**Kick-off: carton depalletizing arm**

Distribution centres want to stop unloading pallets by hand. We will build them a floor-standing palletizing arm with a suction gripper. The operators own these machines, run them on two shifts and pay for every repair, so their own mechanics must be able to change any motor on site.

**What it must do**
- Carry 150 kg at the tool face, gripper included. Operators will fit heavier grippers later.
- Reach 3.20 m from its turning axis to the wrist, and swing through 300° at 90°/s or more.
- Move 500 cartons an hour, 300 days a year.
- Take cartons of 400 × 300 mm and larger, up to 30 kg, from above or from the front. Hold them with a factor of 2 at full speed and reach.
- Keep its grip when a carton covers only part of the gripper.
- Set cartons down within 3 mm.

**What it must fit**
- A floor area of 1.3 × 1.2 m for everything that stands still.
- A 2,000 kg lift truck, complete with gripper and anything it stands on.
- Tools to ISO 9409-1-160 with M12 screws.
- Our separate drive cabinet (400 V three-phase, 24 V) and 6 bar air.

**Surroundings and safety**
- Cardboard dust and occasional hosing: IP67 for motors and gears, IP65 for electrical enclosures.
- Torn stretch film catches on everything, so no hose or cable may hang between forearm and gripper.
- A stop or a loss of electric power must not drop a carton.
- With the cabinet dead, staff must still be able to free a trapped person.

**Making it**
We plan 1,000 a year. This is a mid-priced capital machine: cost matters, but a day's standstill costs the operator more than a better bearing. We are an iron foundry with a machine shop. We can hob and harden gears, but we have no gear grinder.

The designer's answer:

**1. What a carton at 3.2 m asks for**

At 100°/s and 3.2 m a carton feels 1.745² × 3.2 = 9.7 m/s² sideways. With friction of 0.5 on board, 30 kg held from above needs 30 × (9.8 + 9.7/0.5) = 880 N of suction. The ramps must respect the same limit: about 3 rad/s² from rest, easing off towards full speed.

The arm itself is sized by 150 kg at the tool face. Stretched out, load and links ask an estimated 12.7 kNm of the shoulder and 4.9 kNm of the elbow.

**2. Six turning joints on one column**

A gantry would need legs around a circle of 6.4 m, far beyond the floor area. A four-axis arm with parallel rods keeps its gripper level, so it can't take a carton from the front. I choose six axes.

The shoulder stands 320 mm ahead of the turning axis. The lower arm is 1,280 mm long, and the forearm 1,592.5 mm, lying 200 mm above the elbow. With the lower arm at its 85° limit, the wrist reaches 320 + 1,275 + 1,605 = 3,200 mm.

**3. Holding up the lower arm**

Without help, the shoulder motor would have to hold 12,700 / (0.85 × 260) = 57 Nm. The chosen one gives 32. A counterweight 0.6 m behind the axis would weigh 7,800 / (9.81 × 0.6) = 1,300 kg and break the mass limit. A gas spring loses pressure and needs nitrogen on site.

I use four nested steel springs, squeezed by a piston on a 50 mm drawbar. Fully forward they pull nearly 36 kN on a lever of 0.219 m, which gives 7.8 kNm. With the arm upright the pull passes almost through the shoulder, so it doesn't disturb the arm there. The worst remainder is about 6.1 kNm, near 40°.

**4. A drive for each axis**

| Axis | Need | Rated torque | Speed at full motor rpm |
|---|---|---|---|
| 1 | about 11 kNm to accelerate the stretched arm and 150 kg at 3 rad/s² | 4.7 kNm, 11.7 at peak | 131°/s, used at 100 |
| 2 | 6.1 kNm, after the balancer | 7.0 kNm | 90°/s |
| 3 | 4.9 kNm | 4.9 kNm | 92°/s |
| 4 | 0.34 kNm, hand bent, load at the tool face | 1.16 kNm | 175°/s |
| 5 | 0.34 kNm | 1.19 kNm | 133°/s |
| 6 | 44 Nm, 30 kg held 150 mm off centre | 600 Nm | 190°/s |

Axes 1, 2, 3 and 6 use bought cycloidal reducers, whose main bearings also carry the links. Axis 1's is hollow, for the cables. Axes 4 and 5 use our own spur gears, because their motors must lie beside the forearm and inside the wrist's neck.

Without grinding, each coarser mesh is hobbed with 0.2 mm of play, to leave room for movement in the quench. The two spur stages of axis 5 then let the cups move about 1 mm, 469 mm from that axis. That leaves 2 mm for the play of axis 4 and of the reducers and for the links' bending, which aren't worked out yet.

**5. Iron where stiffness counts**

The large links are sand castings in ductile iron. At 1,000 a year patterns and core boxes pay, and the foundry is ours. The lower arm is a closed box with 9 mm walls. Three 80 mm windows in its rear wall let the core out.

The forearm tube runs in taper roller bearings of 160 and 140 mm bore. The payload bends it there with 150 × 9.81 × 1.55 = 2.3 kNm, or 10 MPa, so stiffness and casting walls set its size.

**6. Air and wires without a loose hose**

Air crosses axes 5 and 6 between pairs of dry-running PTFE seals. Three wires cross axis 6 in a flat slip ring. The hand motor's leads leave through a hollow stub on axis 5 and flex under a cover. Past the flange only a short lead runs to the ejector, and it turns with the gripper.

**7. Gripping board that leaks**

Twenty-eight 42 mm cups, in seven columns of four, hold 28 × 69 = 1,930 N at -70 kPa. Eighteen would hold 1,240 N, only 1.4 times what 30 kg needs from above. Nine 74 mm cups would have the same area as the 28, but each one that misses would cost a ninth of the grip. The posts stand between the cups of the two middle rows. A flow valve in each cup shuts it when it finds no carton. Twelve open cups then draw 14 of the ejector's 34 l/min.

The ejector sucks without current and has a non-return flap, so a stop doesn't cut the vacuum.

**8. Base, end stop and cables**

The base stands on a 25 mm steel plate with eight M24 screws. A 42 mm pin under the frame ends axis 1. It bears the drive's peak with 515 MPa. In a crash it bends and is changed through a notch in the base. The frame's socket then sees 280 MPa, so the iron's grade, still open, must yield well above that.

The harness coils under the base, rises through a 96 mm bore and loops at shoulder and elbow. Six guarded buttons release one brake each. With the cabinet dead, any 24 V supply on the signal socket serves them.

**Making**
- Links, balancer housing and cradle: ductile iron, sand-cast, then machined on seats and holes.
- Gear and wrist covers: sand-cast aluminium A356.
- Gears: 16MnCr5, turned, hobbed and case-hardened, with ground seats.
- Drawbar, trunnion and eye pins, hollow stub: 42CrMo4, turned and ground. Stop pin and tool flange: the same steel, turned, the flange from a forging.
- Springs: hot-coiled, ends ground, shot-peened.
- Gripper adapter, manifold and plates: aluminium 6061-T6.
- Bought: motors, reducers, bevel cartridge, bearings, seals, cups, ejector and sockets.

**Assembly and service**
1. Join reducer 1, frame, centre tube, stop pin and base; bolt them to the plate.
2. Fit boards, sockets and motor 1.
3. Add reducer 2, lower arm and motor 2.
4. Close the balancer in a press, hang it in its cradle and pin its eye. A jack screw holds the springs meanwhile, and again at repair.
5. Build the arm housing aside, then join it through reducer 3. Add motors 3 and 4 and the forearm extender.
6. Build the wrist aside, shim its bevel gears and bolt it on.
7. Pull in the harness, fit covers and gripper, fill with oil and calibrate. The cups are screwed in last, as a socket for the post nuts doesn't pass between them.

Every motor hangs on four screws. Its brake goes with it, so the link must be held first. Motors 1 to 4 come off from outside. Motor 5 needs the wrist's cable cover off and then the wrist itself, ten screws each. Motor 6 needs the cable cover off too, to free its leads, and the hand hanging down.

**Check against the brief**
- 150 kg at the tool face: not shown at rest, as the estimate leaves no reserve at axis 3. The links must be weighed, and reducer and motor 3 enlarged if the need passes 4.9 kNm. Moving 150 kg at full speed is to be tested. A load centred beyond the tool face must hang down or be lighter.
- Reach 3.20 m: met, 3,200 mm.
- Swing: met, 340° at 100°/s.
- 500 cartons an hour: to be tested. Two 100° swings with ramps take about 3.2 of 7.2 s. Ramps with 150 kg at full reach ask 11 kNm of axis 1, rated at 4.7, so its motor's heat must be worked out.
- Carton size: met from above; the cups span 392 × 232 mm. From the front, a carton lower than 232 mm leaves some cups open.
- Grip factor 2 with 30 kg: met from above for cartons up to about 200 mm high, **missed** for higher ones and from the front. From above it is 1,930 / 880 = 2.2 at full speed and reach. But the sideways pull also tips the carton: at 300 mm height a corner cup carries 10.5 + 35 of its 69 N, a factor of 1.5, so tall ones must go slower. With a friction below 0.44 the factor is under 2, so it must be measured on board. From the front the carton's overhang asks too much of the upper cups, and heavy cartons must go slower.
- Part-covered gripper: factor 2 **missed** at full speed. With three columns open, sixteen cups hold 1,100 N, 1.25 times the need of 30 kg, so such cartons must also go slower. The controller must limit the speed itself, by weight, height, gripped side and cups covered. These limits aren't in the design yet: they have to be worked out and tried before release, for the overhang from the front and for cartons that hang off centre. The vacuum sensor can't count covered cups, so these values must come with each carton's data, or the slowest limit holds. Leakage through the board is to be tested.
- From above or the front: met with a level forearm. With the ejector towards the fork, the hand stops at about 113° of tilt; a steeply raised forearm needs axis 6 turned first.
- Within 3 mm: to be tested.
- Floor area: met, 1,152 × 1,020 mm. The cabinet's plugs must fit into the 148 mm left at the rear.
- Mass: met by estimate, 1,517 kg. The fork pockets aren't in the model yet.
- Tool face, cabinet supply and air: met, with eleven M12 on a 160 mm circle, 400 V, 24 V and 6 bar.
- IP67 and IP65: to be tested. Motors and gear rooms are designed for IP67, the base box for IP65.
- No hanging lines: met between forearm and gripper. The ejector's short lead lies exposed on the gripper itself.
- Carton held after a stop or power loss: to be tested. The vacuum stays while air lasts, but braking hard from full speed can ask more of the cups than a normal ramp. So the cabinet stops the axes by a ramp within the cups' limit before the brakes close, on stored energy if the mains fail; this lengthens the stop. For cartons that are tall, gripped from the front or partly covered the ramp isn't set yet, as it needs the limits above. The store isn't sized yet either: it must carry the drives and the brakes' 24 V through the longest ramp. Both must be settled before release. The time on the flap alone isn't known yet, so a 50 l bottle of air at 200 bar is to come with the arm; it isn't in the model yet. It stands beside the cabinet and steps in when the supply fails, through a regulator set just under 6 bar, while a non-return valve keeps its air out of the dead line: the 2.5 mm nozzle passes about 400 l/min, so staff have over 20 minutes to take the carton off.
- Freeing a person: to be tested. With a 24 V supply the buttons release any brake, but a released link can move by its own weight or the balancer's pull, so it must be held first. A charged 24 V battery with a plug for the signal socket, and slings and props for the links, are to come with the arm and be kept beside it, but aren't in the parts list yet. A lift truck must carry the slings, as the stretched forearm's end bears down with 4,900 / (9.81 × 1.6) = 310 kg.
- Motor changes on site: to be timed, motors 5 and 6 above all.
- Cost: not costed.

Other weak spots:
- The springs see 640 to 710 MPa, for an estimated 4 million full strokes. If every carton used the full stroke, that would be under two years; normal cycles use part of it. Their life in those must be worked out before release.
- At the ends of travel some cable loops bend to about three quarters of the usual radius; these must be lengthened or their clips moved.
- The rubber dampers are small and are changed after a crash. Whether the lugs behind them hold is still to be calculated.
- The lower arm's stop pads, the balancer's trunnion bosses and the forearm tube's side pads must be examined for shrinkage on the first castings.
- How long reducers, gears, bearings, seals and flexing leads last on two shifts isn't known yet and must be calculated.

design.py (build123d, millimetres) builds the pieces and their assembly, and ends with product, the parts list, where each made piece names the folder of its shop programs. Its other words: bodies: what moves as one, the first standing still; joins: how the copies of a body hold; joints: a tree, each at 0 in the pose drawn; loops: pins that close a linkage; couples: gears, screws, belts and cables; springs: their two ends; order: each copy with the way it comes from, and how far; show: about six seconds of the product at work; stands: false if it is held, hung or bolted down; mounted: what a wall, door or bench holds; yearly: how many are made in a year; spec: the ratings, loads, sizes and flows of such a product; drives: what moves each axis; tools: tool points with their payload; harnesses: wires and cables with their ends, holds and runs, cut to length. Part 1 of 6:

FILE: design.py
"""Six-axis depalletizing arm, 150 kg at 3.20 m, on its floor plate, with a 28-cup suction gripper.

Each link has its own frame on its axis: x forward, y to the robot's left, z up, with the arm at its calibration pose.
Castings are drawn in their link's frame: first as cast, then machined by their list of cuts. Round pieces stand on z.
A corner of an outline or profile may have a third number: a radius, or a chamfer if it is negative.
"""
import math
from collections import defaultdict, namedtuple
from functools import cache

from build123d import *


Gear = namedtuple("Gear", "module teeth shift z0 z1 backlash")
Bearing = namedtuple("Bearing", "bore outside width tapered")
Seal = namedtuple("Seal", "bore outside width")
Motor = namedtuple("Motor", "width length circle pilot screw nose shank reach sockets plugs kg torque rpm")
Reducer = namedtuple("Reducer", "pilot flange neck carrier seat top length shaft ratio kg torque")
Circlip = namedtuple("Circlip", "groove slot thickness lug width hole")
Clip = namedtuple("Clip", "d at along normal post")
Keys = namedtuple("Keys", "seat start length sides")
Spring = namedtuple("Spring", "wire outer coils free rear front")
X, Y, Z = Vector(1, 0, 0), Vector(0, 1, 0), Vector(0, 0, 1)

# ---- Axes
SHOULDER_X, SHOULDER_Z = 320, 780
LOWER_ARM, ELBOW_RISE, FOREARM, HAND = 1280, 200, 1592.5, 200
POSE = (-10.5, -42, 43.5, 0, 88.5, -5)
RANGES = ((-170, 170), (-65, 85), (-180, 70), (-300, 300), (-130, 130), (-360, 360))
SPEEDS = (100, 90, 90, 170, 120, 190)
PAYLOAD_KG = 150
GAUGE_1_ANGLE, GAUGE_2_AT, GAUGE_2_D, GAUGE_3_ANGLE, GAUGE_4_ANGLE = 127.5, (85, 216), 10, 168.75, 124  # zero gauges; axis 2 takes one pin through frame and arm

# ---- Shop practice
STOCK = 3  # on cast faces that are machined
PRESS, SHRINK, SLIP, RUN = 0.04, 0.06, 0.06, 0.05  # interference, cold and warm, and play on a diameter; gap inside a bought unit
EDGE_BREAK = 0.5  # on cut edges that a hand meets
SLOT_TRAVEL = 1  # what a dowel's slot is longer than wide
PITCH = {3: 0.5, 4: 0.7, 5: 0.8, 6: 1, 8: 1.25, 10: 1.5, 12: 1.75, 14: 2, 16: 2, 24: 3}
CLEARANCE = {3: 3.4, 4: 4.5, 5: 5.5, 6: 6.6, 8: 9, 10: 11, 12: 13.5, 16: 17.5, 24: 26}  # ISO 273
COUNTERBORE = {4: 8, 5: 11, 6: 11, 8: 15, 10: 18, 12: 20, 16: 26, 24: 40}  # DIN 974
OIL_PLUG_D, OIL_PLUG_PITCH, OIL_PLUG_LENGTH, OIL_PLUG_HEAD = 20.96, 1.814, 14, 26  # DIN 908, G1/2
G_1_8 = (9.73, 10, 0.907)  # ISO 228 port: diameter, depth, pitch
O_RING_LEAD, SHIM_T, CAGE_ROOM = 1.5, 1, (40, 3)  # a shim pack is made up to measure, 0.4 to 1.6; diameter and depth of the room behind a lay shaft's cone
TUBE_SHIM, STUB_SHIM, CUP_SHIM = (140, 156), (95, 115), (40, 47)  # bore and outside
GAUGE_HOLE = (6, 8)  # H7, for the zero gauge: diameter, depth
GASKET_T, GASKET_GAP, FOAM_T, FOAM_GAP = 1, 0.8, 3, 2  # rubber and closed-cell EPDM foam, as cut and as the screws squeeze them
LIMITER = (5.3, 8)  # bore and outside of the spacers in the foam, which the screws are tightened on
FACE_RING_D, FACE_RING_CORD, FACE_RING_DEPTH = 13, 1.5, 1.15  # O-ring 10 x 1.5 and its recess

# ---- Bought drives and bearings
MOTOR_180 = Motor(180, 265, 215, 130, 12, 20, 28, 45, (68, 105, 128), ("M23 6", "M12 8", "M12 4"), 26, 32, 3900)  # axes 1 and 2; sockets for power, resolver, brake
MOTOR_150 = Motor(150, 240, 180, 110, 10, 16, 22, 40, (45, 85, 108), ("M23 6", "M12 8", "M12 4"), 19, 25, 3600)  # axis 3
MOTOR_120 = Motor(120, 237, 145, 80, 8, 34, 15, 30, (40, 75, 100), ("M17 4", "M12 8", "M12 4"), 12, 15, 2400)  # axis 4
MOTOR_100 = Motor(100, 190, 120, 70, 6, 18, 16, 34, (27, 51, 70), ("M17 4", "M12 8", "M8 4"), 7, 9, 3200)  # axis 5
HAND_MOTOR = MOTOR_100._replace(nose=12, shank=10, reach=24, sockets=(45,), plugs=())  # axis 6: the same motor, with a thinner shaft and potted leads
MOTOR_ENDS, MOTOR_SEAM = (0.87, 0.95), 1.5  # where end shield and cover begin, as shares of the length
HAND_MOTOR_BOX, HAND_MOTOR_BOX_W = [(28, 140), (52, 140), (88, 160, 4), (88, 186, 4), (28, 186)], 68
REDUCER_1 = Reducer(410, 490, 490, 380, 65, 126, 132, 150, 35.61, 110, 4900)
REDUCER_2 = Reducer(340, 395, 310, 280, 55, 90, 154, 40, 260, 95, 7000)
REDUCER_3 = Reducer(280, 325, 250, 224, 22, 67, 122, 32, 236, 55, 4900)
REDUCER_6 = Reducer(144, 188, 144, 124, 18, 38, 68, 16, 101, 8, 600)
BEVEL_RATIO, BEVEL_WHEEL_D = 5, 80
SOCKET_H, POTTING_H, FITTING_H, HOSE_D, VALVE_LENGTH, BATTERY_H = 12, 1, 16, 8, 40, 20
BEARING_6308, BEARING_22206 = Bearing(40, 90, 23, False), Bearing(30, 62, 20, False)
BEARING_32932, BEARING_32928 = Bearing(160, 220, 38, True), Bearing(140, 190, 32, True)
BEARING_32919, BEARING_32005 = Bearing(95, 130, 23, True), Bearing(25, 47, 15, True)
SEAL_190, SEAL_120, SEAL_90, SEAL_40, WIPER = Seal(190, 225, 15), Seal(120, 150, 12), Seal(90, 110, 8), Seal(40, 62, 7), Seal(50, 60, 7)
CIRCLIPS = {62: Circlip(65, 2.15, 2, 7.3, 5.5, 2.5), 90: Circlip(93.5, 3.15, 3, 8.6, 7.6, 3.5)}  # DIN 472, by bore
NIPPLE_D, NIPPLE_DEEP, NIPPLE_FLATS, NIPPLE_BODY, NIPPLE_HEAD, NIPPLE_HEAD_H = 10, 5.5, 11, 3, 6.5, 7.5  # DIN 71412 A, M10 x 1
KEY_W, KEY_H, KEY_SUNK, KEY_ROOM = 8, 7, 4, 3.3  # DIN 6885 B: depth in the shaft and in the hub
# Teeth are thinned by these, the second at module 1.25. A mesh is hobbed with 0.2 of play (0.12), which leaves 0.27 (0.16) on its centres for growth and
# run-out in the quench. Flanks ground after hardening would need less; the shop has no gear grinder
BACKLASH, FINE_BACKLASH = 0.1, 0.06

# ---- Floor plate and base
PLATE_T = 25
FLOOR_PLATE = [(-595, -510, 6), (525, -510, 6), (525, 510, 6), (-595, 510, 6)]
ANCHOR_D, ANCHOR_R = 26, 290  # under the base
FOOT_DOWEL_D, FOOT_DOWEL_REACH = 20, 20  # two, under opposite feet
BASE_TOP, BASE_LEDGE, BASE_SOLE, FOOT_TOP = 205, 168, 8, 48
SUMP_R, SUMP_FLOOR, SUMP_UNDER, SUMP_SEAL_TOP = 213, 130, 120, 135  # the oil room's bottom, under reducer 1
DRAIN_X, DRAIN_Z, DRAIN_D = 182, 110, 12  # from a well in that bottom to a plug in the notch
SUMP = [(202, SUMP_FLOOR, 4), (88, SUMP_FLOOR), (85, SUMP_SEAL_TOP), (72, SUMP_SEAL_TOP), (72, 125), (64, 125), (64, SUMP_UNDER - 2), (85, SUMP_UNDER - 2), (88, SUMP_UNDER),
        (SUMP_R, SUMP_UNDER, 10), (SUMP_R, BASE_LEDGE - STOCK)]
DRUM = [(348, BASE_SOLE), (360, BASE_SOLE), (357, 130, 8), (272, 158, 8), (268, BASE_TOP + STOCK), (202, BASE_TOP + STOCK),
        *SUMP, (250, BASE_LEDGE - STOCK, 6), (256, 149, 8), (346, 120, 10)]
DRUM_RIB, DRUM_RIB_T = [(262, 150), (340, 126), (320, 184, 8), (262, 197)], 24
DRUM_RIB_ANGLES = [side * a for side in (1, -1) for a in range(30, 151, 15)] + [18, -18]
FOOT = [(185, 298), (205, 360, 12), (358, 360, 12), (377, 341, 12), (377, 205, 12), (298, 185), (252, 252)]
FOOT_GUSSET, FOOT_GUSSET_T, FOOT_GUSSET_ANGLES = [(346, BASE_SOLE), (418, BASE_SOLE), (418, 52), (356, 129), (346, 129)], 22, (29, 60)
FOOT_BOLT_R, FOOT_BOLT_ANGLES, FOOT_PAD_R, FOOT_GRIP = 400, (37.5, 52.5), 36, 21
FOOT_JACK_HOLES = [(352, 305), (312, 335)]
NOTCH_X, NOTCH_HALF, NOTCH_FLOOR, NOTCH_WALL, NOTCH_BOSS = 270, 66, 62, 12, (45, 182)
FIXED_STOP = [(-320, -25, 8), (-264, -25, 8), (-264, 25, 8), (-320, 25, 8)]
FIXED_STOP_TOP = 252
BOX_TOP, BOX_FLOOR, BOX_REAR = 199, 20, -592
BOX = [(-255, 130), (-365, 205, 10), (-398, 222, 10), (-449, 265, 10), (BOX_REAR, 265, 10)]
BOX_ROOM = [(-382, 187, 10), (-457, 245, 10), (-572, 245, 10)]
BOX_HOLLOW = [(-372, 192, 10), (-453, 255, 10), (-576, 255, 10)]  # under the rim
BOX_UNDERSIDE = [(-285, 130, 10), (-362, 184, 10)]
TRANSIT_AT, TRANSIT_D, TRANSIT_BORE, TRANSIT_LENGTH = (-402, 0, 62), 68, 31, 40  # where the harness leaves the box
BOX_WINDOW = [(-165, 55, 15), (165, 55, 15), (165, 160, 15), (-165, 160, 15)]
LID_T, LID = 4, [(-360, 232, 5), (-402, 244, 5), (-410, 262, 5), (-434, 283, 5), (-627, 283, 8)]
# Sunk flush, 126 apart at most: the foam's 1 N/mm lifts the lid by 0.04 between them
LID_SCREWS, LID_SCREW_HEAD = [(-584, 51), (-584, 153), (-582, 255), (-465, 257), (-369, 175), (-369, 58)], 11.2
BOX_VENT, VENT_D, VENT_PITCH = (-225, BOX_FLOOR + 6), 12, 1.5  # at the floor, in the rear wall
PANEL_X, PANEL_T, PANEL = BOX_REAR - FOAM_GAP, 3, [(-190, 32, 8), (190, 32, 8), (190, 183, 8), (-190, 183, 8)]
PANEL_SCREWS = [(y, z) for y in (-177, -72, 72, 177) for z in (43, 172)]
POWER_SOCKET, SIGNAL_SOCKET, AIR_INLET = (0, 85), (110, 125), (-110, 125)
POWER_FLANGE, POWER_WINDOW, POWER_SCREWS = (140, 43, 4), (112, 35), (130, 32)  # bulkhead housing of size 24 B
EARTH_SCREWS, EARTH_FACE, PANEL_EARTH, LUG_T = [(-545, -60), (-545, 70)], BOX_FLOOR + 8, (130, 80), 1
BUTTONS, BUTTON_D, BUTTON_DEPTH, BUTTON_TABS = [(60 - 24 * k, 140) for k in range(6)], 12, 23, 5  # one to release each brake
GUARD, GUARD_T, GUARD_HOLE_D, GUARD_SCREWS = [(-82, 126, 6), (82, 126, 6), (82, 154, 6), (-82, 154, 6)], 8, 16, [(-75, 140), (75, 140)]  # only a fingertip reaches a button
BOARD_SIZE, BOARD_HOLES, BOARD_T, STANDOFF_H = (110, 90), (100, 80), 1.6, 12
MEASURING_BOARD, BRAKE_BOARD, BATTERY = (-512, 190), (-512, -190), (-415, 125)

# ---- Axis 1 and the frame
FRAME_FACE, FRAME_SOLE, DECK = 272, 268, 328
TURNTABLE = [(51, 304), (134, 304, 6), (136, FRAME_SOLE), (198, FRAME_SOLE), (200, 306, 6), (239, 306, 6), (242, FRAME_SOLE), (254, FRAME_SOLE),
             (253, 312, 4), (237, DECK, 4), (51, DECK)]
RIM_LUG, RIM_LUG_ANGLE = [(238, 290), (258, 290, 2), (258, 320, 2), (238, 320)], 77
WALL_PADS, WALL_HOLES = [(36, 140, 17, (108, 112)), (32, 62, 15, (18, 190)), (40, 40, 19, (-52, 56)), (40, 40, 19, (22, 46))], [(18, 204), (-52, 56)]
WALL_PAD_Y = 11
CENTRE_GEAR, PINION_1 = Gear(2.5, 100, 0, 275, 299, BACKLASH), Gear(2.5, 20, 0, 274, 302, BACKLASH)
MOTOR_1_ANGLE, MOTOR_1_FACE = 135, 403
TUBE_D, TUBE_BORE, SNAP_RING, SNAP_RING_Z = 110, 96, (107.7, 115.7, 2.5), DECK - 1  # protection tube; bore, outside and thickness of its ring
SNAP_RING_RECESS = 124  # the ring is 118 across while it is spread over the tube
COLUMN = [(318, [(95, -58), (236, -58), (236, 50), (190, 140), (130, 196), (30, 204)]),
          (400, [(100, -58), (312, -58), (316, 82), (218, 146), (136, 182), (45, 190)]),
          (520, [(108, -58), (408, -58), (416, 110), (240, 140), (146, 162), (68, 168)]),
          (660, [(114, -58), (496, -58), (484, 123), (262, 131), (158, 140), (98, 143)]),
          (775, [(112, -58), (528, -58), (512, 121), (275, 123), (170, 124), (124, 122)])]
COLUMN_ROOM = [(DECK + 2, [(0, -90), (212, -90), (212, 30), (172, 126), (122, 174), (0, 184)]),
               (480, [(0, -90), (346, -90), (282, -20), (205, 124), (136, 148), (0, 158)]),
               (640, [(0, -90), (450, -90), (290, -30), (215, 112), (150, 122), (0, 130)])]
POCKET_SIDE, POCKET_PLAN = [(200, 605), (440, 605, 10), (282, 392, 10), (200, 392)], [(222, 160), (312, -20, 40), (520, -40), (520, 160)]
SIDE_WEB = [(320, [(-108, 190), (60, 180), (60, 202), (-108, 212)]), (610, [(28, 130), (110, 128), (110, 150), (28, 152)]),
            (850, [(138, 98), (160, 98), (160, 120), (138, 120)])]
RING_FACE, MOTOR_2_FACE = -60, 85
RING = [(0, RING_FACE - STOCK), (213, RING_FACE - STOCK), (217, -20, 20), (217, 30, 40), (198, 126, 6), (0, 126)]
RING_ROOM = [(0, -70), (167, -70), (167, -24), (200, -20, 10), (190, 68, 10), (62, 68), (62, 100), (0, 100)]
RING_MOUTH = [(142, 958, 177), (142, 700, 60), (190, 625, 15), (440, 625, 15), (498, 720, 60), (498, 958, 177)]
RING_HEEL, RING_HEEL_Y = [(160, 646), (184, 611, 10), (222, 600), (222, 646)], (30, 130)  # the wall under the mouth's rear corner
RING_PAD, RING_PAD_Y = [(335, 960), (335, 1008, 4), (420, 1008, 4), (420, 950)], (-58, 32)
RING_PAD_STEP = [(388, 6, 4), (432, 6, 4), (432, 32, 4), (388, 32, 4)]  # round the zero gauge's hole
STOP_RIB = [(425, [(312, -50), (312, -64), (336, -64), (330, -44)]), (638, [(460, -50), (460, -91), (550, -91), (480, 0)])]  # from the column to the front lug
STOP_2_R, STOP_2_Y, STOP_2_PAD, STOP_2_LUGS = 250, -120, (3, 30), (121, -68)  # angles from upright, forward
TRAY = [(250, -20), (300, -62, 10), (30, -292, 30), (-70, -292), (-70, -200), (100, -200)]
TRAY_RIM = [(312, [(240, -62), (262, -80), (30, -288), (16, -272)]), (340, [(268, -46), (296, -60), (34, -290), (20, -274)]),
            (395, [(286, -40), (310, -56), (286, -78), (268, -58)])]
NOSE, NOSE_Z = [(225, -52), (330, -38, 26), (330, 38, 26), (225, 52)], (345, 400, 440)
# The plain pin bears the drive's peak with 515 MPa. In a crash it bends and is changed; its socket then sees 280 MPa, and the frame stays whole
STOP_PIN_X, STOP_PIN_D, STOP_PIN_LENGTH, STOP_PIN_REACH = 292, 42, 140, 80
STOP_PIN_GROOVE = (39, 9, 62)  # for the tip of its screw: diameter, width, height
CRADLE_FACE = 385
CRADLE_SEAT, CRADLE_SEAT_Y = [(-200, 275), (-275, 362, 10), (-275, CRADLE_FACE + STOCK), (-98, CRADLE_FACE + STOCK), (-58, DECK, 10), (-58, 275)], (-366, -62)
# Two pads on a pier beside the pedestal of motor 1 carry the cradle's left arm
CRADLE_PIER = [(z, [(rear, -64), (rear + 28, -64), (rear + 28, -18), (-160, -18), (-130, 20), (-186, 76), (rear, 76)])
               for z, rear in ((DECK - 8, -226), (362, -274), (CRADLE_FACE - STOCK, -274))]
CRADLE_PADS, CRADLE_PAD_R = [(-178, 8), (-250, 52)], 23
CRADLE_SEAT_ROOM = [(-174, 270), (-246, 354, 6), (-104, 354, 6), (-78, 322, 6), (-78, 270)]

# ---- Balancer: its own frame has x along the rod, from the trunnions
BALANCER_Y, TRUNNION, CRANK = -194, (-349, 638), (-220, -47)
CRADLE_BASE, CRADLE_BASE_T = [(-285, -392), (-100, -392), (-100, -42, 10), (-214, 72, 10), (-285, 72, 25)], 30
# The left arm swells into a foot that stands on the frame's seat, between screws
CRADLE_FOOT = [(414, [(-285, -52), (-118, -52), (-106, -38), (-175, 31), (-285, 31)]), (540, [(-350, 5), (-256, 5), (-250, 14), (-256, 31), (-350, 31)])]
CRADLE_CHEEK = [(-348, 570, 15), (-250, 570, 15), (-170, 468, 90), (-100, 442, 10), (-100, CRADLE_FACE), (-285, CRADLE_FACE)]
CRADLE_CHEEK_Y, CRADLE_ARM_T, CRADLE_BOSS_R = (-392, -367), 28, 60
CRADLE_ARM_SCREWS = [(-318, 546), (-268, 546), (-292, 490), (-240, 490)]
CRADLE_SCREWS, CRADLE_DOWELS = [*[(x, y) for x in (-243, -205, -130) for y in (-342, -84)], CRADLE_PADS[1]], [(-293, 550), (-216, 477)]
TRUNNION_FACE, TRUNNION_BEARING, TRUNNION_OUTSIDE = 186, 192, 226
TRUNNION_THREAD, TRUNNION_PITCH, TRUNNION_TIP, TRUNNION_COLLAR, TRUNNION_SEAT, TRUNNION_KEY = 36, 2, 164, 64, 182, (19, 14)
BARREL_R, BARREL_BORE, BARREL_REAR, BARREL_WALL, BARREL_NOSE = 177, 163, -138, 322, 385
# Two bushes, 158 apart in a tube that reaches into the inner spring, guide drawbar and piston: 0.6 MPa at 0.3 m/s, which their own oil bears
GUIDE_D, GUIDE_BORE, GUIDE_REAR, GUIDE_COLLAR, GUIDE_HUB_R = 72, 54, 170, (78, 5), 54
BARREL = [(BARREL_BORE + 4, 70), (BARREL_BORE, 50), (BARREL_BORE, -50), (BARREL_BORE + 4, -60), (BARREL_BORE + 4, -108),
          (BARREL_BORE - STOCK, -120), (BARREL_BORE - STOCK, BARREL_REAR - STOCK), (BARREL_R, BARREL_REAR - STOCK),
          (BARREL_R, 357, 16), (152, 359), (148, 368, 6), (112, 368, 4), (108, BARREL_NOSE + STOCK, 6), (GUIDE_D / 2 - STOCK, BARREL_NOSE + STOCK),
          (GUIDE_D / 2 - STOCK, BARREL_WALL), (GUIDE_HUB_R, BARREL_WALL)]
TRUNNION_LUG = (30, 36, 8, (0, 52))  # cast on above each trunnion
BARREL_FLANGE_R, BARREL_FLANGE_T, BARREL_COVER_T, BARREL_SCREW_R = 218, 26, 22, 191
ROD_D, ROD_THREAD, ROD_PITCH, EYE_R, EYE_W, EYE_NECK, ROD_LENGTH = 50, 24, 2, 42, 40, 68, 490  # inside the housing
PISTON_D, PISTON_T, PISTON_BACK, PISTON_HUB, SPRING_SPIGOT, NOSE_BUSH_D, NOSE_BUSH_LENGTH = 292, 22, -45, (46, 5), 5, 60, 50
JACK_THREAD, JACK_PITCH, JACK_BOSS_T = 24, 1.5, 22
# Nested, wound left and right in turn; rear: seat on the piston, front: seat in the housing.
# They pull 13.5 kN with the arm upright, 20 kN (3,700 N m) at 40 degrees and 36 kN (7,800 N m) at 85, where the coils keep the gap of EN 13906 with ground ends
COILS = {"Outer spring": Spring(25, 306, 5.75, 640, -34, 346), "Second spring": Spring(21, 248, 7.25, 640, -29, 354),
         "Third spring": Spring(18, 198, 9, 630, -24, 362), "Inner spring": Spring(15, 154, 11.5, 600, -19, 370)}
EAR_GAP, EAR_R, EAR_OUTSIDE = 48, 46, -242
EYE_STACK, EYE_PIN_HEAD, EYE_PIN_TIP, GREASE_WAY = 42, 46, 28, 12  # over bearing and spacers; the grease comes out so far from the middle

# ---- Lower arm: z along it; rear and front x, the outer flat's rear and front x, y of the inner face, the outer bevel and the outer flat
ARM_ROWS = [(0, -178, 178, -162, 162, -155, -295, -335), (120, -140, 220, -82, 172, -157, -303, -346), (260, -94, 234, 12, 172, -163, -312, -362),
            (450, -98, 218, 12, 164, -177, -323, -374), (650, -108, 201, -2, 148, -190, -335, -386), (850, -119, 184, -16, 132, -203, -347, -396),
            (1000, -128, 172, -34, 122, -212, -350, -396), (1140, -140, 160, -92, 128, -215, -332, -364), (LOWER_ARM, -150, 150, -138, 138, -215, -305, -326)]
ARM_BEVEL, ARM_EDGE, ARM_WALL = 26, 10, 9
HUB_2_FACE, HUB_2_FLOOR, HUB_2_R = -159, -200, 150
HUB_3_FACE, HUB_3_FLOOR, HUB_3_R = -250, -286, 128
ARM_ROOM_END = 1195  # the room ends blunt on both sides of the elbow hub, whose ring closes the box
ARM_BOSSES = [(x, z) for x in (-40, 105) for z in (482, 634)]
ARM_OUTER_PADS = [(45, 275, -366), (130, 250, -364), (5, 1010, -398), (98, 1010, -398)]
ARM_OUTER_BOSS, ARM_OUTER_BARS = (127, 610, -388), [((56, 26, 12, (60, 400)), -376), ((93, 10, 4, (51.5, 1005)), -400)]
ARM_FRONT_PAD, ARM_FRONT_PAD_X = (-282, 700), 206
CORE_WINDOW_D, CORE_WINDOW_ROWS = 80, ARM_ROWS[3:6]  # the core's prints in the rear wall, through which it is emptied and fettled
STOP_3_R, STOP_3_Y, STOP_3_PAD, STOP_3_LUGS = 208, -198, (160, 200), (83, 27)
DAMPER_D, DAMPER_H = 30, 20

# ---- Arm housing: its frame lies on axis 4, above axis 3
HOUSING = [(92, -138), (112, -138), (112, -120), (128, -120), (128, 238), (133, 244, 3), (133, 283), (107, 283), (107, 225), (100, 225), (100, 205), (114, 190, 10),
           (114, -85, 8), (86, -90), (86, -106), (92, -106)]
HOUSING_FRONT, FRONT_BEARING_X, REAR_BEARING_X = 280, 222, -103
CASE = [(0, 0, 178), (288, -98, 55), (288, 40, 55)]  # circles in y and z that the gear case wraps
CASE_FRONT, CASE_FLOOR, CASE_FACE, CASE_BACK, CASE_RIM, CASE_EDGE, CASE_COVER_WALL = -115, -131, -200, -255, 24, 28, 8
TOP_PAD, TOP_PAD_Z = [(-125, -42), (168, -42, 12), (168, 42, 12), (-125, 42)], 148
CASE_RIB, CASE_RIB_Z = [(-120, 118), (-92, 118), (-112, 296, 6), (-120, 300)], (22, 34)  # from the tube to the seat of motor 4
SIDE_PAD, SIDE_PAD_Y = [(122, -60, 6), (220, -60, 6), (220, 60, 6), (122, 60, 6)], 135
ELBOW_FACE, ELBOW_BACK, MOTOR_3_FACE = -150, -112, -100
ELBOW_RING = [(52, ELBOW_BACK), (154, ELBOW_BACK, 10), (168, -128, 10), (168, ELBOW_FACE - STOCK), (137, ELBOW_FACE - STOCK), (137, -125), (52, -125)]
MOTOR_4_AT, MOTOR_4_FACE = (238, -68), -112
PINION_4, FIRST_WHEEL_4 = Gear(1.25, 14, 0.45, -171, -148, FINE_BACKLASH), Gear(1.25, 129, -0.45, -170, -150, FINE_BACKLASH)
SHAFT_PINION_4, WHEEL_4 = Gear(2.5, 13, 0.4, -223, -176, BACKLASH), Gear(2.5, 116, -0.4, -222, -180, BACKLASH)  # 1,090 MPa on the flanks at rated torque
SHAFT_4_ENDS, CUP_SEAT = (-240, -127), 13  # the depth of a lay shaft bearing's seat

# ---- Forearm
TUBE_REAR, TUBE_FRONT, EXTENDER, COUPLING_R, COUPLING_T, COUPLING_SCREW_R, SPIGOT_D = -178, 667.5, 410, 115, 20, 103, 170
COUPLING_ANGLES = [side + step for side in (90, 270) for step in (-44, -22, 0, 22, 44)]
NECK_PAD, NECK_PAD_X, NECK_PAD_Y = (40, 26, 12), 588, 93
TUBE_PAD, TUBE_PAD_Y = [(352, 0, 15), (392, -54, 15), (492, -54, 15), (530, 0, 15), (492, 54, 15), (392, 54, 15)], 110

# ---- Wrist: x from the wrist centre; half width, half height on the gear side (left, 1) and on the cable side (right, -1), corner radius
FORK_REAR = TUBE_FRONT + EXTENDER - FOREARM
FORK_ROWS = [(-495, 111, 111, 111, 109), (-420, 116, 114, 111, 96), (-330, 123, 122, 111, 68), (-220, 127, 137, 113, 42), (-110, 128, 148, 115, 28), (0, 128, 149, 116, 27)]
FORK_ROOM = [(-485, 92, 92, 92, 90), (-420, 100, 101, 99, 85), (-330, 101, 109, 100, 56), (-229, 101, 121, 103, 30)]
FORK_GAP, FORK_SLOT, GEAR_FLOOR, CHEEK_FLOOR, CHEEK_FACE = 103, -220, 112, 114, 138
CHEEK_CENTRES, CHEEK_MIDDLE = (0, -110, -352), -152
CHEEK_ROWS = {1: [(CHEEK_FACE, 143, 95), (150, 141, 93), (174, 110, 76), (193, 68, 55)],  # y, radius in front, radius behind
              -1: [(CHEEK_FACE, 112, 95), (150, 110, 93), (174, 94, 80), (193, 66, 58)]}
CHEEK_ROOM = {1: [(130, 128, 80), (150, 128, 80), (162, 119, 78), (173, 101, 69), (185, 66, 50)], -1: [(130, 97, 80), (150, 97, 80), (171, 87, 73), (187, 64, 55)]}
CHEEK_WINDOW = [(-424, -45, 25), (-345, -70, 15), (-345, 70, 15), (-424, 45, 25)]
WHEEL_5, SHAFT_PINION_5 = Gear(3, 82, -0.3, CHEEK_FLOOR + SHIM_T, 147, BACKLASH), Gear(3, 18, 0.3, 115.5, 148, BACKLASH)  # 1,130 MPa on the flanks at rated torque
FIRST_WHEEL_5, PINION_5 = Gear(2, 108, -0.3, 148.5, 161.5, BACKLASH), Gear(2, 17, 0.3, 147, 163, BACKLASH)
SHAFT_5_ENDS, MOTOR_5_FACE, BEVEL_CASE_D, BEVEL_FLANGE_R, BEVEL_SEAT = (99, 181), -336, 84, 58, 113
HUB_CAP_D, SHAFT_CAP_D, PINION_CAP_D, CAP_T = 128, 65, 42, 6
WRIST_PLUGS, PLUG_BOSS_R = [(-45, 168, 104), (-215, 188, -28)], 21
SCREW_BOSS_R, SCREW_BOSS_CHAMFER = 10, 3.5  # inside the gear cover, between each screw's counterbore and the oil; the chamfer clears the wheel
COVER_SCREWS = [(-91, 42), (-91, -42)]  # they blank the threads for a hose holder
TILT_SIDE, TILT_WALL, TILT_PAD_R, TILT_PILOT, TILT_INSIDE, TILT_BOSS, TILT_BORE = 76, 74, 54, 73, 53, 79, 46
STUB_PILOT_D, STUB_CONE = 85, (77, 84)
LEAD_SLOT_W = 16  # in the right cheek: the potted leads of motor 6 slide along it as the motor goes in
TILT_CHEEK = [(-58, -58, 57), (80, -72), (80, 72), (-58, 58, 57)]
MOTOR_6_FACE, TILT_FACE, NOSE_END = 45, 90, 163
TILT_DRUM = [(32, MOTOR_6_FACE - STOCK), (74, MOTOR_6_FACE - STOCK), (76, 60), (76, 66), (84, 76), (100, 77, 2), (100, TILT_FACE + STOCK), (69, TILT_FACE + STOCK), (69, 69), (32, 62)]
ZERO_LUG = [(77, 92), (77, 124, 5), (152, 128, 5), (152, 104, 2), (88, 104), (88, 92)]
ZERO_BOSS = (88, 114)
FLANGE_D, FLANGE_CIRCLE, FLANGE_RECESS, FLANGE_RECESS_DEPTH, FLANGE_DOWEL, FLANGE_T, FLANGE_HUB = 200, 160, 100, 8, 12, 35, 110  # ISO 9409-1-160-11-M12
STUB_SCREW_R, NOSE_SCREW_R, AIR_D, AIR_X, AIR_ANGLE = 34, 83, 7, 152, 225  # the air way through the wrist
GLAND_R, GLAND_FOOT, GLAND_Y, GLAND_TOP = 79, 113, 126.5, 137
SLIP_RING_R, SLIP_RING_W, SLIP_RING_DEPTH, WIRE_WAY_D, WIRE_ANGLE = 67, 10, 5, 6.5, 146  # the gripper's three wires cross axis 6 here
WIRE_SPOT_D, WIRE_SPOT_DEPTH = 10, 3.5  # a spot face, square to the slanting wire way, starts its drill in the tilt housing
GROMMET_Y, GROMMET_LENGTH, GROMMET_BORE = 84, 12, 9  # it shuts the hollow stub and grips the leads

# ---- Gripper: z up, from the flange's face
ADAPTER_T, MANIFOLD_SIZE, POST_LENGTH, POST_D, POST_STUD = 22, (320, 100, 28), 100, 22, 14
CUP_PLATE_SIZE, CUP_LID_T, CHANNEL_W, CHANNEL_DEPTH = (386, 226, 10), 3, 8, 5
CUP_COLUMNS, CUP_ROWS = [-175, -117, -58, 0, 58, 117, 175], [-95, -34, 34, 95]
POST_COLUMNS = [-92, -29, 29, 92]  # between the cups of the middle rows, on their channels, and clear of the plugs in the manifold's wide ports
GALLERY_Y, GALLERY_DOWN, PORT_PITCH, PORTS, WIDE_PORTS = 34, 10, 24, 12, (2, 9)
STEM_D, STEM_LENGTH, STEM_THREAD, STEM_PITCH, STEM_STUD, STEM_BORE, STEM_PORT = 16, 52, 12, 1.25, 38, 4.5, 3
SEALING_RING_T, FLATS_LENGTH, STEM_FLATS, POST_FLATS = 1.5, 8, 14, 19
CUP_D, CUP_H, CUP_COLLAR = 42, 42, 12
# A flow valve shuts each cup that misses the carton, and its bypass draws 1.2 l/min. At -70 kPa the ejector sucks 34: twelve open cups leave 20 for the board's pores
VALVE_SEAT_D, VALVE_BYPASS_D = 2.5, 0.4
EJECTOR_X, EJECTOR_SIZE, EJECTOR_SOCKET = -130, (40, 62, 48), Vector(0, -20, 36)

# ---- Harness clips: bundle, its middle, its direction, the normal of the seat, height of the cast post under it
DECK_CLIP = Clip(37, (62, -150, 392), (0.1, -1, 0), (0, 0, 1), 46)
COLUMN_CLIP = Clip(24, (180, -110, 400), (-0.3, 1, 0), (0, 0, 1), 61)
SHOULDER_CLIP = Clip(29, (150, -368, 500), (1, 0, 1), (-1, 0, 1), 0)
HUB_2_CLIP = Clip(29, (25, -288, 62), (0.35, 0, 1), (0, -1, 0), 75)
HUB_3_CLIP = Clip(29, (10, -318, LOWER_ARM - 58), (0, 0, 1), (0, -1, 0), 20)
ELBOW_CLIP = Clip(29, (185, -170, 40), (-1, 0, 0.4), (0, -1, 0), 35)
REAR_CLIP = Clip(20, (-318, -85, -5), (0, 1, 0), (-1, 0, 0), 56)
CASE_CLIP = Clip(20, (-280, -115, -82), (0, 0.7, -1), (-1, 0, 0), 19)
WRIST_CLIP = Clip(20, (-295, -127, 44), (1, 0, 0), (0, -1, 0), 0)
HAND_CLIP = Clip(GROMMET_BORE, (-88, -140, 54), (-1, 0, 0), (0, -1, 0), 20)
CLIP_W, CLIP_T, CLIP_EAR = 16, 3, 10


# ======== Sketch and feature helpers

Bore = namedtuple("Bore", "at d depth lead above", defaults=(0, 0, STOCK + 1))  # depth 0: a round face
Flat = namedtuple("Flat", "at length width above", defaults=(STOCK + 1,))
Drill = namedtuple("Drill", "at d depth tap tap_depth pitch ream sink", defaults=(0, 0, 0, False, 0))
Slot = namedtuple("Slot", "at d depth")  # for a dowel; it runs along the x of its seat
Lead = namedtuple("Lead", "at d lead")  # the chamfer of a bore that is cut from its other end
Groove = namedtuple("Groove", "at d width inner", defaults=(0,))  # in a bore's wall, below its seat; with an inner diameter, in a face
Screws = namedtuple("Screws", "size length grip sunk seats")
CUT = Mode.SUBTRACT
UNDER, UPPER = 0, -1  # faces, sorted along z
WAYS = {"x": X, "y": Y, "z": Z}


def polar(r, angle, centre=(0, 0)):
    return centre[0] + r * math.cos(math.radians(angle)), centre[1] + r * math.sin(math.radians(angle))


def spot(axis, uv, level):
    """The point at that level on an axis; uv are the other two coordinates, in the order x, y, z."""
    u, v = uv[:2]
    return Vector({"x": (level, u, v), "y": (u, level, v), "z": (u, v, level)}[axis])


def seat(origin, way):
    """A plane that faces that way."""
    way = Vector(way).normalized()
    across = Y if abs(way.X) > 0.9 else X
    return Plane(Vector(origin), x_dir=across - way * across.dot(way), z_dir=way)


def seats(axis, level, points, side=1):
    return [seat(spot(axis, p, level), WAYS[axis] * side) for p in points]


def circle_of(r, angles, centre=(0, 0), first=0):
    """Points on a circle: at the given angles, or so many, evenly."""
    angles = [first + 360 * k / angles for k in range(angles)] if isinstance(angles, int) else angles
    return [polar(r, a, centre) for a in angles]


def corners_of(length, width, r=0, centre=(0, 0)):
    return [(centre[0] + i * length / 2, centre[1] + j * width / 2, r) for i, j in ((-1, -1), (1, -1), (1, 1), (-1, 1))]


def both_sides(half):
    return [*half, *[(p[0], -p[1], *p[2:]) for p in reversed(half)]]


def rounded(corners):
    """A closed outline as (start, middle of the arc or None, end), with its corners rounded or chamfered."""
    turns = []
    for before, corner, after in zip([corners[-1], *corners], corners, [*corners[1:], corners[0]]):
        p, edge = Vector(corner[:2]), corner[2] if len(corner) > 2 else 0
        a, b = (Vector(before[:2]) - p).normalized(), (Vector(after[:2]) - p).normalized()
        half = math.radians(a.get_angle(b)) / 2
        back = edge / math.tan(half) if edge > 0 else -edge
        turns.append((p + a * back, p + (a + b).normalized() * (edge / math.sin(half) - edge) if edge > 0 else None, p + b * back))
    return linked(turns)


def wrapped(circles, inset=0):
    """The outline of a band round circles (u, v, r), given anticlockwise."""
    normals = [math.degrees(math.atan2(b[1] - a[1], b[0] - a[0]) - math.acos((a[2] - b[2]) / math.dist(a[:2], b[:2])))
               for a, b in zip(circles, [*circles[1:], circles[0]])]
    return linked([[Vector(polar(c[2] - inset, start + (end - start) % 360 * share, c)) for share in (0, 0.5, 1)]
                   for c, start, end in zip(circles, [normals[-1], *normals], normals)])


def linked(turns):
    path = []
    for turn, following in zip(turns, [*turns[1:], turns[0]]):
        path += [tuple(turn), (turn[2], None, following[0])]
    return [tuple(p and (p.X, p.Y) for p in leg) for leg in path if (leg[0] - leg[2]).length > 1e-6]


def legs_of(outline):
    return outline if isinstance(outline[0][0], tuple) else rounded(outline)


def sketch(outline, place):
    """The face inside an outline; place turns its (u, v) into a point."""
    return Face(Wire([Edge.make_three_point_arc(place(a), place(m), place(b)) if m else Edge.make_line(place(a), place(b)) for a, m, b in legs_of(outline)]))


def section(axis, level, outline):
    return sketch(outline, lambda p: spot(axis, p, level))


def prism(axis, outline, start, end, mode=Mode.ADD, at=(Location(),)):
    """Extrudes an outline along an axis, once at each place."""
    for place in at:
        way = (place * Pos(WAYS[axis])).position - place.position
        extrude(section(axis, min(start, end), outline).moved(place), abs(end - start), dir=way, mode=mode)


def turned(axis, profile, centre=(0, 0), mode=Mode.ADD):
    """Revolves a profile of (radius, level) about an axis through the centre."""
    revolve(sketch(profile, lambda p: spot(axis, (centre[0], centre[1] - p[0]), p[1])), Axis(spot(axis, centre, 0), WAYS[axis]), mode=mode)


def bosses(axis, centres, r, start, end, mode=Mode.ADD):
    with Locations(*[s.location for s in seats(axis, (start + end) / 2, centres)]):
        Cylinder(r, abs(end - start), mode=mode)


def band(inner, outer, z0, z1, edge=0):
    return [(inner, z0, edge if inner else 0), (outer, z0, edge), (outer, z1, edge), (inner, z1, edge if inner else 0)]


def slot_outline(r):
    return wrapped([(SLOT_TRAVEL / 2, 0, r), (-SLOT_TRAVEL / 2, 0, r)])


def cutter(cut):
    """The room that a cut clears."""
    if isinstance(cut, Flat):
        return Solid.make_box(cut.length, cut.width, cut.above).moved(cut.at.location * Pos(-cut.length / 2, -cut.width / 2))
    r = cut.d / 2
    if isinstance(cut, Slot):
        return Solid.extrude(section("z", -cut.depth, slot_outline(r)), Z * (cut.depth + 1)).moved(cut.at.location)
    if isinstance(cut, Bore):
        mouth = [(r, -cut.lead), (r + cut.lead, 0)] if cut.lead else []
        profile = [(0, -cut.depth), (r, -cut.depth), *mouth, (r + cut.lead, cut.above), (0, cut.above)]
    elif isinstance(cut, Lead):
        profile = [(0, -cut.lead - 1), (r - 1, -cut.lead - 1), (r + cut.lead, 0), (0, 0)]
    elif isinstance(cut, Groove):
        profile = band(cut.inner / 2, r, -cut.width, 0)
    else:
        thread = [(r, -cut.tap_depth), (cut.tap / 2, -cut.tap_depth)] if cut.tap else []
        countersink = [(r, r - cut.sink / 2), (cut.sink / 2, 0)] if cut.sink else []
        profile = [(0, -cut.depth - r / math.tan(math.radians(59))), (r, -cut.depth), *thread, *countersink, (max(cut.d, cut.tap, cut.sink) / 2, 1), (0, 1)]
    return Solid.revolve(section("y", 0, profile), 360, Axis.Z).moved(cut.at.location)


def machine(cuts):
    """Faces first, then bores, then holes."""
    for kind in (Flat, Bore, Lead, Groove, Slot, Drill):
        if tools := [cutter(cut) for cut in cuts if isinstance(cut, kind)]:
            add(tools, mode=CUT)


def break_edges(*faces):
    chamfer([edge for face in faces for edge in face.outer_wire().edges()], EDGE_BREAK)


def tap(at, size, depth):
    return Drill(at, round(size - PITCH[size], 1), depth + 3 * PITCH[size], size, depth, PITCH[size])


def tapped(screws):
    return [tap(s.offset(-screws.grip), screws.size, screws.length - screws.grip + 2 * PITCH[screws.size]) for s in screws.seats]


def cleared(screws):
    """Clearance holes, counterbored or spot-faced where the heads are sunk."""
    return [*[Drill(s.offset(screws.sunk), CLEARANCE[screws.size], screws.sunk + screws.grip + 1) for s in screws.seats],
            *[Bore(s, COUNTERBORE[screws.size], above=screws.sunk + 1) for s in screws.seats if screws.sunk]]


def dowelled(places, d, depth):
    return [Drill(s, d, depth, ream=True) for s in places]


def hole_and_slot(places, d, depth):
    """A reamed hole locates on the first dowel. A slot that points at it clocks on the second, and takes up the scatter of their distance"""
    first, second = places
    return [*dowelled([first], d, depth), Slot(Plane(second.origin, x_dir=first.origin - second.origin, z_dir=second.z_dir), d, depth)]


def gauge_hole(at, way):
    """The two links of each axis have one each. At the axis' zero both lie in one plane with it, and the gauge's two pins enter"""
    return Drill(seat(at, way), *GAUGE_HOLE, ream=True)


def radial_gauge_hole(axis, r, angle, level, centre=(0, 0)):
    return gauge_hole(spot(axis, polar(r, angle, centre), level), spot(axis, polar(1, angle), 0))


def drilling(start, end):
    """A slanting way for wires."""
    return Drill(seat(start, start - end).offset(1), WIRE_WAY_D, (start - end).length + 2)


def circlip_groove(face, bore):
    """For the ring that lies on this face of a bearing."""
    size = CIRCLIPS[bore]
    return Groove(face.offset(size.slot), size.groove, size.slot)


def lay_shaft_seat(floor, depth):
    return [Bore(floor.offset(depth), seat_d(BEARING_32005), depth, 1), Bore(floor, *CAGE_ROOM, above=1)]


def recessed(faces):
    """The seats of O-rings on these faces."""
    return [Bore(s.offset(-FACE_RING_DEPTH), FACE_RING_D, above=FACE_RING_DEPTH + 1) for s in faces]


def oil_ports(places, above=STOCK + 1, depth=28):
    return [cut for s in places for cut in (Bore(s, OIL_PLUG_HEAD + 4, above=above), Drill(s, 19, depth, OIL_PLUG_D, depth - 4, OIL_PLUG_PITCH))]


def seen_from(place, cuts):
    """Cuts of a link's frame, in the coordinates of the piece at that place."""
    return [cut._replace(at=Plane(place.location.inverse() * cut.at.location)) for cut in cuts]


def interference(bearing, d):
    """Taper roller bearings are set after fitting; the others must keep their own play."""
    return 0.02 if not bearing.tapered else 0.03 if d < 70 else 0.04 if d < 200 else 0.05


def seat_d(bearing):
    return bearing.outside - interference(bearing, bearing.outside)


def journal_r(bearing):
    return (bearing.bore + interference(bearing, bearing.bore)) / 2


def shank_d(motor):
    """A pinion's shank strains the motor's shaft by 0.2% at most."""
    return motor.shank + min(0.002 * motor.shank, 0.03)


def tip_radius(gear):
    return gear.module * (gear.teeth / 2 + 1 + gear.shift)


def centre_distance(a, b):
    return a.module * (a.teeth + b.teeth) / 2


def cut_teeth(gear):
    """Cuts the gaps of an involute gear, 20 degrees; a tooth points along x."""
    pressure, pitch, tip = math.radians(20), gear.module * gear.teeth / 2, tip_radius(gear)
    base, root = pitch * math.cos(pressure), tip - 2.25 * gear.module
    thick = gear.module * (math.pi / 2 + 2 * gear.shift * math.tan(pressure)) - gear.backlash
    involute = lambda angle: math.tan(angle) - angle
    half = lambda r: math.degrees(thick / 2 / pitch + involute(pressure) - involute(math.acos(min(base / r, 1))))
    foot, legs = max(base, root), []
    radii = (foot, (2 * foot + tip) / 3, tip + 0.1)
    for k in range(gear.teeth):
        rising, falling = ([Vector(polar(r, 360 * k / gear.teeth + side * half(r))) for r in (root, *radii)] for side in (-1, 1))
        legs += [(rising[0], None, rising[1]), rising[1:], falling[:0:-1], (falling[1], None, falling[0])]
    teeth = section("z", gear.z0, linked(legs))
    extrude(Face(Wire.make_circle(tip + 2, Plane.XY.offset(gear.z0)), [teeth.outer_wire()]), gear.z1 - gear.z0, dir=Z, mode=CUT)


def leaning(angle, centre=(0, 0)):
    """Turns what stands upright on a horizontal axis forward by that angle."""
    return Pos(centre[0], 0, centre[1]) * Rot(0, angle, 0)


def clip_seat(clip):
    normal, along = Vector(clip.normal).normalized(), Vector(clip.along).normalized()
    return Plane(Vector(clip.at) - normal * (clip.d / 2 + CLIP_T), x_dir=along.cross(normal), z_dir=normal)


def clip_screw(clip):
    return Screws(6, 10, CLIP_T, 0, [Plane(clip_seat(clip).location * Pos(clip.d / 2 + CLIP_EAR, 0, CLIP_T))])


def clip_post(clip):
    prism("z", corners_of(clip.d / 2 + 32, 24, 8, (clip.d / 4 + 6, 0)), -clip.post, 0, at=[clip_seat(clip).location])


# ======== Places worked out from the sizes

SHOULDER, ELBOW, ARM_TOP = (SHOULDER_X, SHOULDER_Z), (0, -ELBOW_RISE), (0, LOWER_ARM)
ON_BASE = Pos(0, 0, PLATE_T) * Rot(0, 0, -90)
ON_FRAME = ON_BASE * Rot(0, 0, POSE[0])
ON_ARM = ON_FRAME * leaning(POSE[1], SHOULDER)
ON_HOUSING = ON_ARM * leaning(POSE[2], ARM_TOP) * Pos(0, 0, ELBOW_RISE)
ON_FOREARM = ON_HOUSING * Rot(POSE[3], 0, 0)
ON_WRIST = ON_FOREARM * Pos(FOREARM, 0, 0)
ON_TILT = ON_WRIST * Rot(0, POSE[4], 0)
ON_FLANGE = ON_TILT * Rot(POSE[5], 0, 0)
GRIPPER_ON_FLANGE = Pos(HAND, 0, 0) * Rot(0, -90, 0)
ON_GRIPPER = ON_FLANGE * GRIPPER_ON_FLANGE
LEFT_WALL = Pos(0, 200, DECK) * Rot(0, 0, -4) * Rot(10, 0, 0)
ALONG_X, ALONG_Y = seat((0, 0, 0), X), seat((0, 0, 0), Y)

ROD_LINE, ROD_UPRIGHT, ROD_FORWARD = ((leaning(angle, SHOULDER) * Pos(spot("y", CRANK, 0))).position - spot("y", TRUNNION, 0) for angle in (POSE[1], 0, RANGES[1][1]))
ON_BALANCER = ON_FRAME * Pos(spot("y", TRUNNION, BALANCER_Y)) * Rot(0, -math.degrees(math.atan2(ROD_LINE.Z, ROD_LINE.X)), 0)
EYE_X = ROD_LINE.length
PISTON_X = EYE_X - EYE_NECK - ROD_LENGTH
ROD_STROKE = [math.floor(ROD_UPRIGHT.length - EYE_X), math.ceil(ROD_FORWARD.length - EYE_X)]  # the crank and the stops of axis 2 end it

MOTOR_1_AT = polar(centre_distance(CENTRE_GEAR, PINION_1), MOTOR_1_ANGLE)
SHAFT_4_R, MOTOR_4_R = centre_distance(WHEEL_4, SHAFT_PINION_4), math.hypot(*MOTOR_4_AT)
SHAFT_4_AT = polar(SHAFT_4_R, math.degrees(math.atan2(MOTOR_4_AT[1], MOTOR_4_AT[0]) + math.acos(
    (SHAFT_4_R ** 2 + MOTOR_4_R ** 2 - centre_distance(FIRST_WHEEL_4, PINION_4) ** 2) / (2 * SHAFT_4_R * MOTOR_4_R))))
SHAFT_5_AT = (-centre_distance(WHEEL_5, SHAFT_PINION_5), 0)
BEVEL_AT = (SHAFT_5_AT[0] - centre_distance(FIRST_WHEEL_5, PINION_5), 0)

# A motor's z runs from its flange to its rear, and its sockets point along its x.
MOTORS = {1: (MOTOR_180, Plane(spot("z", MOTOR_1_AT, MOTOR_1_FACE), x_dir=(*polar(-1, MOTOR_1_ANGLE), 0), z_dir=Z)),
          2: (MOTOR_180, Plane(spot("y", SHOULDER, MOTOR_2_FACE), x_dir=-X, z_dir=Y)),
          3: (MOTOR_150, Plane(spot("y", ELBOW, MOTOR_3_FACE), x_dir=-X, z_dir=Y)),
          4: (MOTOR_120, Plane(spot("x", MOTOR_4_AT, MOTOR_4_FACE), x_dir=-Z, z_dir=X)),
          5: (MOTOR_100, Plane((MOTOR_5_FACE, 0, 0), x_dir=-Y, z_dir=-X)),
          6: (HAND_MOTOR, Plane((MOTOR_6_FACE, 0, 0), x_dir=-Y, z_dir=-X))}
MOTOR_5_SEAT, CARTRIDGE_SEAT = MOTORS[5][1].offset(-SHIM_T), seat(spot("y", BEVEL_AT, BEVEL_SEAT), Y)  # the fork's faces under the shims of the bevel stage
# A reducer's z runs from its rear end to its output face.
REDUCERS = {1: (REDUCER_1, seat((0, 0, BASE_TOP - REDUCER_1.seat), Z)),
            2: (REDUCER_2, seat(spot("y", SHOULDER, RING_FACE + REDUCER_2.seat), -Y)),
            3: (REDUCER_3, seat(spot("y", ELBOW, ELBOW_FACE + REDUCER_3.seat), -Y)),
            6: (REDUCER_6, seat((TILT_FACE - REDUCER_6.seat, 0, 0), X))}

CARRIERS = {1: REDUCERS[1][1], 2: seat((0, HUB_2_FACE + REDUCER_2.length, 0), -Y),
            3: seat(spot("y", ARM_TOP, HUB_3_FACE + REDUCER_3.length), -Y), 6: REDUCERS[6][1]}
REDUCER_1_FOOT, FLANGE_BACK = BASE_TOP - REDUCER_1.seat, TILT_FACE - REDUCER_6.seat + REDUCER_6.length
MANIFOLD_UNDER = -ADAPTER_T - MANIFOLD_SIZE[2]
CUP_LID_TOP = MANIFOLD_UNDER - POST_LENGTH
CUP_PLATE_TOP = CUP_LID_TOP - CUP_LID_T
CUP_PLATE_UNDER = CUP_PLATE_TOP - CUP_PLATE_SIZE[2]
CUPS = [(x, y) for x in CUP_COLUMNS for y in CUP_ROWS]
POSTS = [(x, y) for x in POST_COLUMNS for y in (-GALLERY_Y, GALLERY_Y)]


def cheek(front, rear):
    nose, middle, tail = CHEEK_CENTRES
    return wrapped([(nose, 0, front), (middle, 0, front), (tail, 0, rear), (middle, 0, front)])


def motor_screws(number):
    motor, place = MOTORS[number]
    grip = round(motor.width / 10)
    return Screws(motor.screw, {12: 35, 10: 25, 8: 25, 6: 20}[motor.screw], grip + SHIM_T * (number == 5), 0,
                  [Plane(place.location * Pos(*p, grip)) for p in circle_of(motor.circle / 2, 4, first=45)])


# ======== Screwed joints: size, length, grip, how deep the head is sunk, the faces under the heads

FOOT_BOLTS = Screws(24, 45, FOOT_GRIP, FOOT_TOP - FOOT_GRIP, seats("z", FOOT_GRIP, circle_of(FOOT_BOLT_R, [q + a for q in range(0, 360, 90) for a in FOOT_BOLT_ANGLES])))
FOOT_DOWELS = circle_of(FOOT_BOLT_R, 2, first=-45)
LID_BOLTS = Screws(5, 16, LID_T + FOAM_GAP, 0, seats("z", BOX_TOP + LID_T, both_sides(LID_SCREWS)))
PANEL_BOLTS = Screws(5, 12, PANEL_T + FOAM_GAP, 0, seats("x", PANEL_X - PANEL_T, PANEL_SCREWS, -1))
GUARD_BOLTS = Screws(4, 10, PANEL_T, 0, seats("x", PANEL_X, GUARD_SCREWS))
SOCKET_BOLTS = Screws(4, 12, PANEL_T + POWER_FLANGE[2], 0, seats("x", PANEL_X - PANEL_T - POWER_FLANGE[2], corners_of(*POWER_SCREWS, 0, POWER_SOCKET), -1))
SIGNAL_BOLTS = Screws(4, 10, PANEL_T, 0, seats("x", PANEL_X - PANEL_T, corners_of(28, 28, 0, SIGNAL_SOCKET), -1))
VALVE_BOLTS = Screws(4, 10, PANEL_T, 0, seats("x", PANEL_X - PANEL_T, circle_of(20, 2, AIR_INLET), -1))
BATTERY_BOLTS = Screws(4, 8, 3, 0, seats("z", BOX_FLOOR + 3, circle_of(38, 2, BATTERY, 90)))
EARTH_BOLTS = Screws(6, 10, LUG_T, 0, seats("z", EARTH_FACE + LUG_T, EARTH_SCREWS))
STANDOFFS = seats("z", BOX_FLOOR, [p for board in (MEASURING_BOARD, BRAKE_BOARD) for p in corners_of(*BOARD_HOLES, 0, board)])
BOARD_BOLTS = Screws(3, 6, BOARD_T, 0, [s.offset(STANDOFF_H + BOARD_T) for s in STANDOFFS])
CASE_BOLTS = {1: Screws(16, 65, BASE_TOP - BASE_LEDGE, STOCK, seats("z", BASE_LEDGE, circle_of(229, 16, first=11.25), -1)),
              2: Screws(12, 55, 35, 0, seats("y", RING_FACE - 35, circle_of(185, 24, SHOULDER), -1)),
              3: Screws(10, 60, 45, 0, seats("y", ELBOW_FACE - 45, circle_of(152, 16, ELBOW), -1)),
              6: Screws(8, 50, 39, NOSE_END - TILT_FACE - 39, seats("x", TILT_FACE + 39, circle_of(NOSE_SCREW_R, 8, first=22.5)))}
OUTPUT_BOLTS = {1: Screws(16, 140, 115, 17, seats("z", FRAME_FACE - 115, circle_of(158, [MOTOR_1_ANGLE + a + b for a in range(30, 360, 60) for b in (-9, 9)]), -1)),
                2: Screws(16, 50, 25, 16, seats("y", HUB_2_FACE - 25, circle_of(116, 16, first=11.25), -1)),
                3: Screws(12, 45, 23, 13, seats("y", HUB_3_FACE - 23, circle_of(94, 16, ARM_TOP, 11.25), -1)),
                6: Screws(10, 55, 40, 12, seats("x", FLANGE_BACK + 40, circle_of(38, 8, first=22.5)))}
CENTRE_GEAR_BOLTS = Screws(8, 25, 13, 9, seats("z", CENTRE_GEAR.z0 + 15, circle_of(66, 8)))
BRACKET_BOLTS = Screws(8, 16, 4, 0, seats("z", DECK + 4, [(-30, -272), (-30, -242)]))
CRADLE_BOLTS = Screws(16, 50, CRADLE_BASE_T - 2, 2, seats("z", CRADLE_FACE + CRADLE_BASE_T - 2, CRADLE_SCREWS))
CRADLE_ARM_BOLTS = Screws(16, 45, CRADLE_ARM_T - 2, 2, seats("y", CRADLE_CHEEK_Y[0] - CRADLE_ARM_T + 2, CRADLE_ARM_SCREWS, -1))
BARREL_BOLTS = Screws(12, 35, 10, BARREL_COVER_T - 10, seats("x", BARREL_REAR - 10, circle_of(BARREL_SCREW_R, 6, first=90), -1))
EYE_PIN_BOLT = Screws(8, 16, 5, 0, seats("y", EAR_OUTSIDE - 5, [(CRANK[0], CRANK[1] + EYE_PIN_HEAD / 2 + 10)], -1))
CASE_COVER_BOLTS = Screws(8, 40, 26, CASE_FACE - CASE_BACK - 26, seats("x", CASE_FACE - 26, [
    (85, 148), *circle_of(166, range(102, 271, 42)), (198, 112), *circle_of(43, [30], CASE[2]), *circle_of(43, [-45], CASE[1]), (150, -154)], -1))
CASE_DOWELS = [polar(166, 165), (331, -30)]
WHEEL_4_BOLTS = Screws(12, 45, 24, TUBE_REAR - 24 - WHEEL_4.z0, seats("x", TUBE_REAR - 24, circle_of(56.5, 12), -1))
COUPLING_BOLTS = Screws(12, 40, COUPLING_T, 0, seats("x", -COUPLING_T, circle_of(COUPLING_SCREW_R, COUPLING_ANGLES), -1))  # from the joint's face
CHEEK_TAIL_SCREW = polar(87, 140, (CHEEK_CENTRES[2], 0))
CHEEK_SCREWS = {1: [*circle_of(135, (20, 60)), (-28, 135), (-128, 134), (-222, 115), (-316, 96), CHEEK_TAIL_SCREW], -1: [*circle_of(104, (25, 80)), (-125, 103), (-275, 93), CHEEK_TAIL_SCREW]}
CHEEK_BOLTS = {side: Screws(size, 25, grip, 26, seats("y", side * (CHEEK_FACE + grip), both_sides(CHEEK_SCREWS[side]), side)) for side, size, grip in ((1, 6, 13), (-1, 5, 15))}
CHEEK_DOWELS = [(-90, -135), (-180, 123.5)]
BLANKING_BOLTS = Screws(5, 6, 0, 4, seats("y", CHEEK_ROWS[1][-1][0] - 4, COVER_SCREWS))
BEVEL_BOLTS = Screws(6, 16, 7 + SHIM_T, 0, seats("y", BEVEL_SEAT + SHIM_T + 7, circle_of(50, 4, BEVEL_AT, 45)))
WHEEL_5_BOLTS = Screws(10, 70, 55, WHEEL_5.z1 - TILT_PILOT - 55, seats("y", TILT_PILOT + 55, circle_of(STUB_SCREW_R, 8)))
WHEEL_5_DOWELS = circle_of(STUB_SCREW_R + 2, 4, first=22.5)
STUB_BOLTS = Screws(10, 55, 40, GLAND_TOP - TILT_PILOT - 40, seats("y", -TILT_PILOT - 40, circle_of(STUB_SCREW_R, (-135, -45, 0, 45, 90, 135)), -1))
ADAPTER_BOLTS = Screws(12, 25, 9, ADAPTER_T - 9, seats("z", -9, circle_of(FLANGE_CIRCLE / 2, 6, first=30), -1))
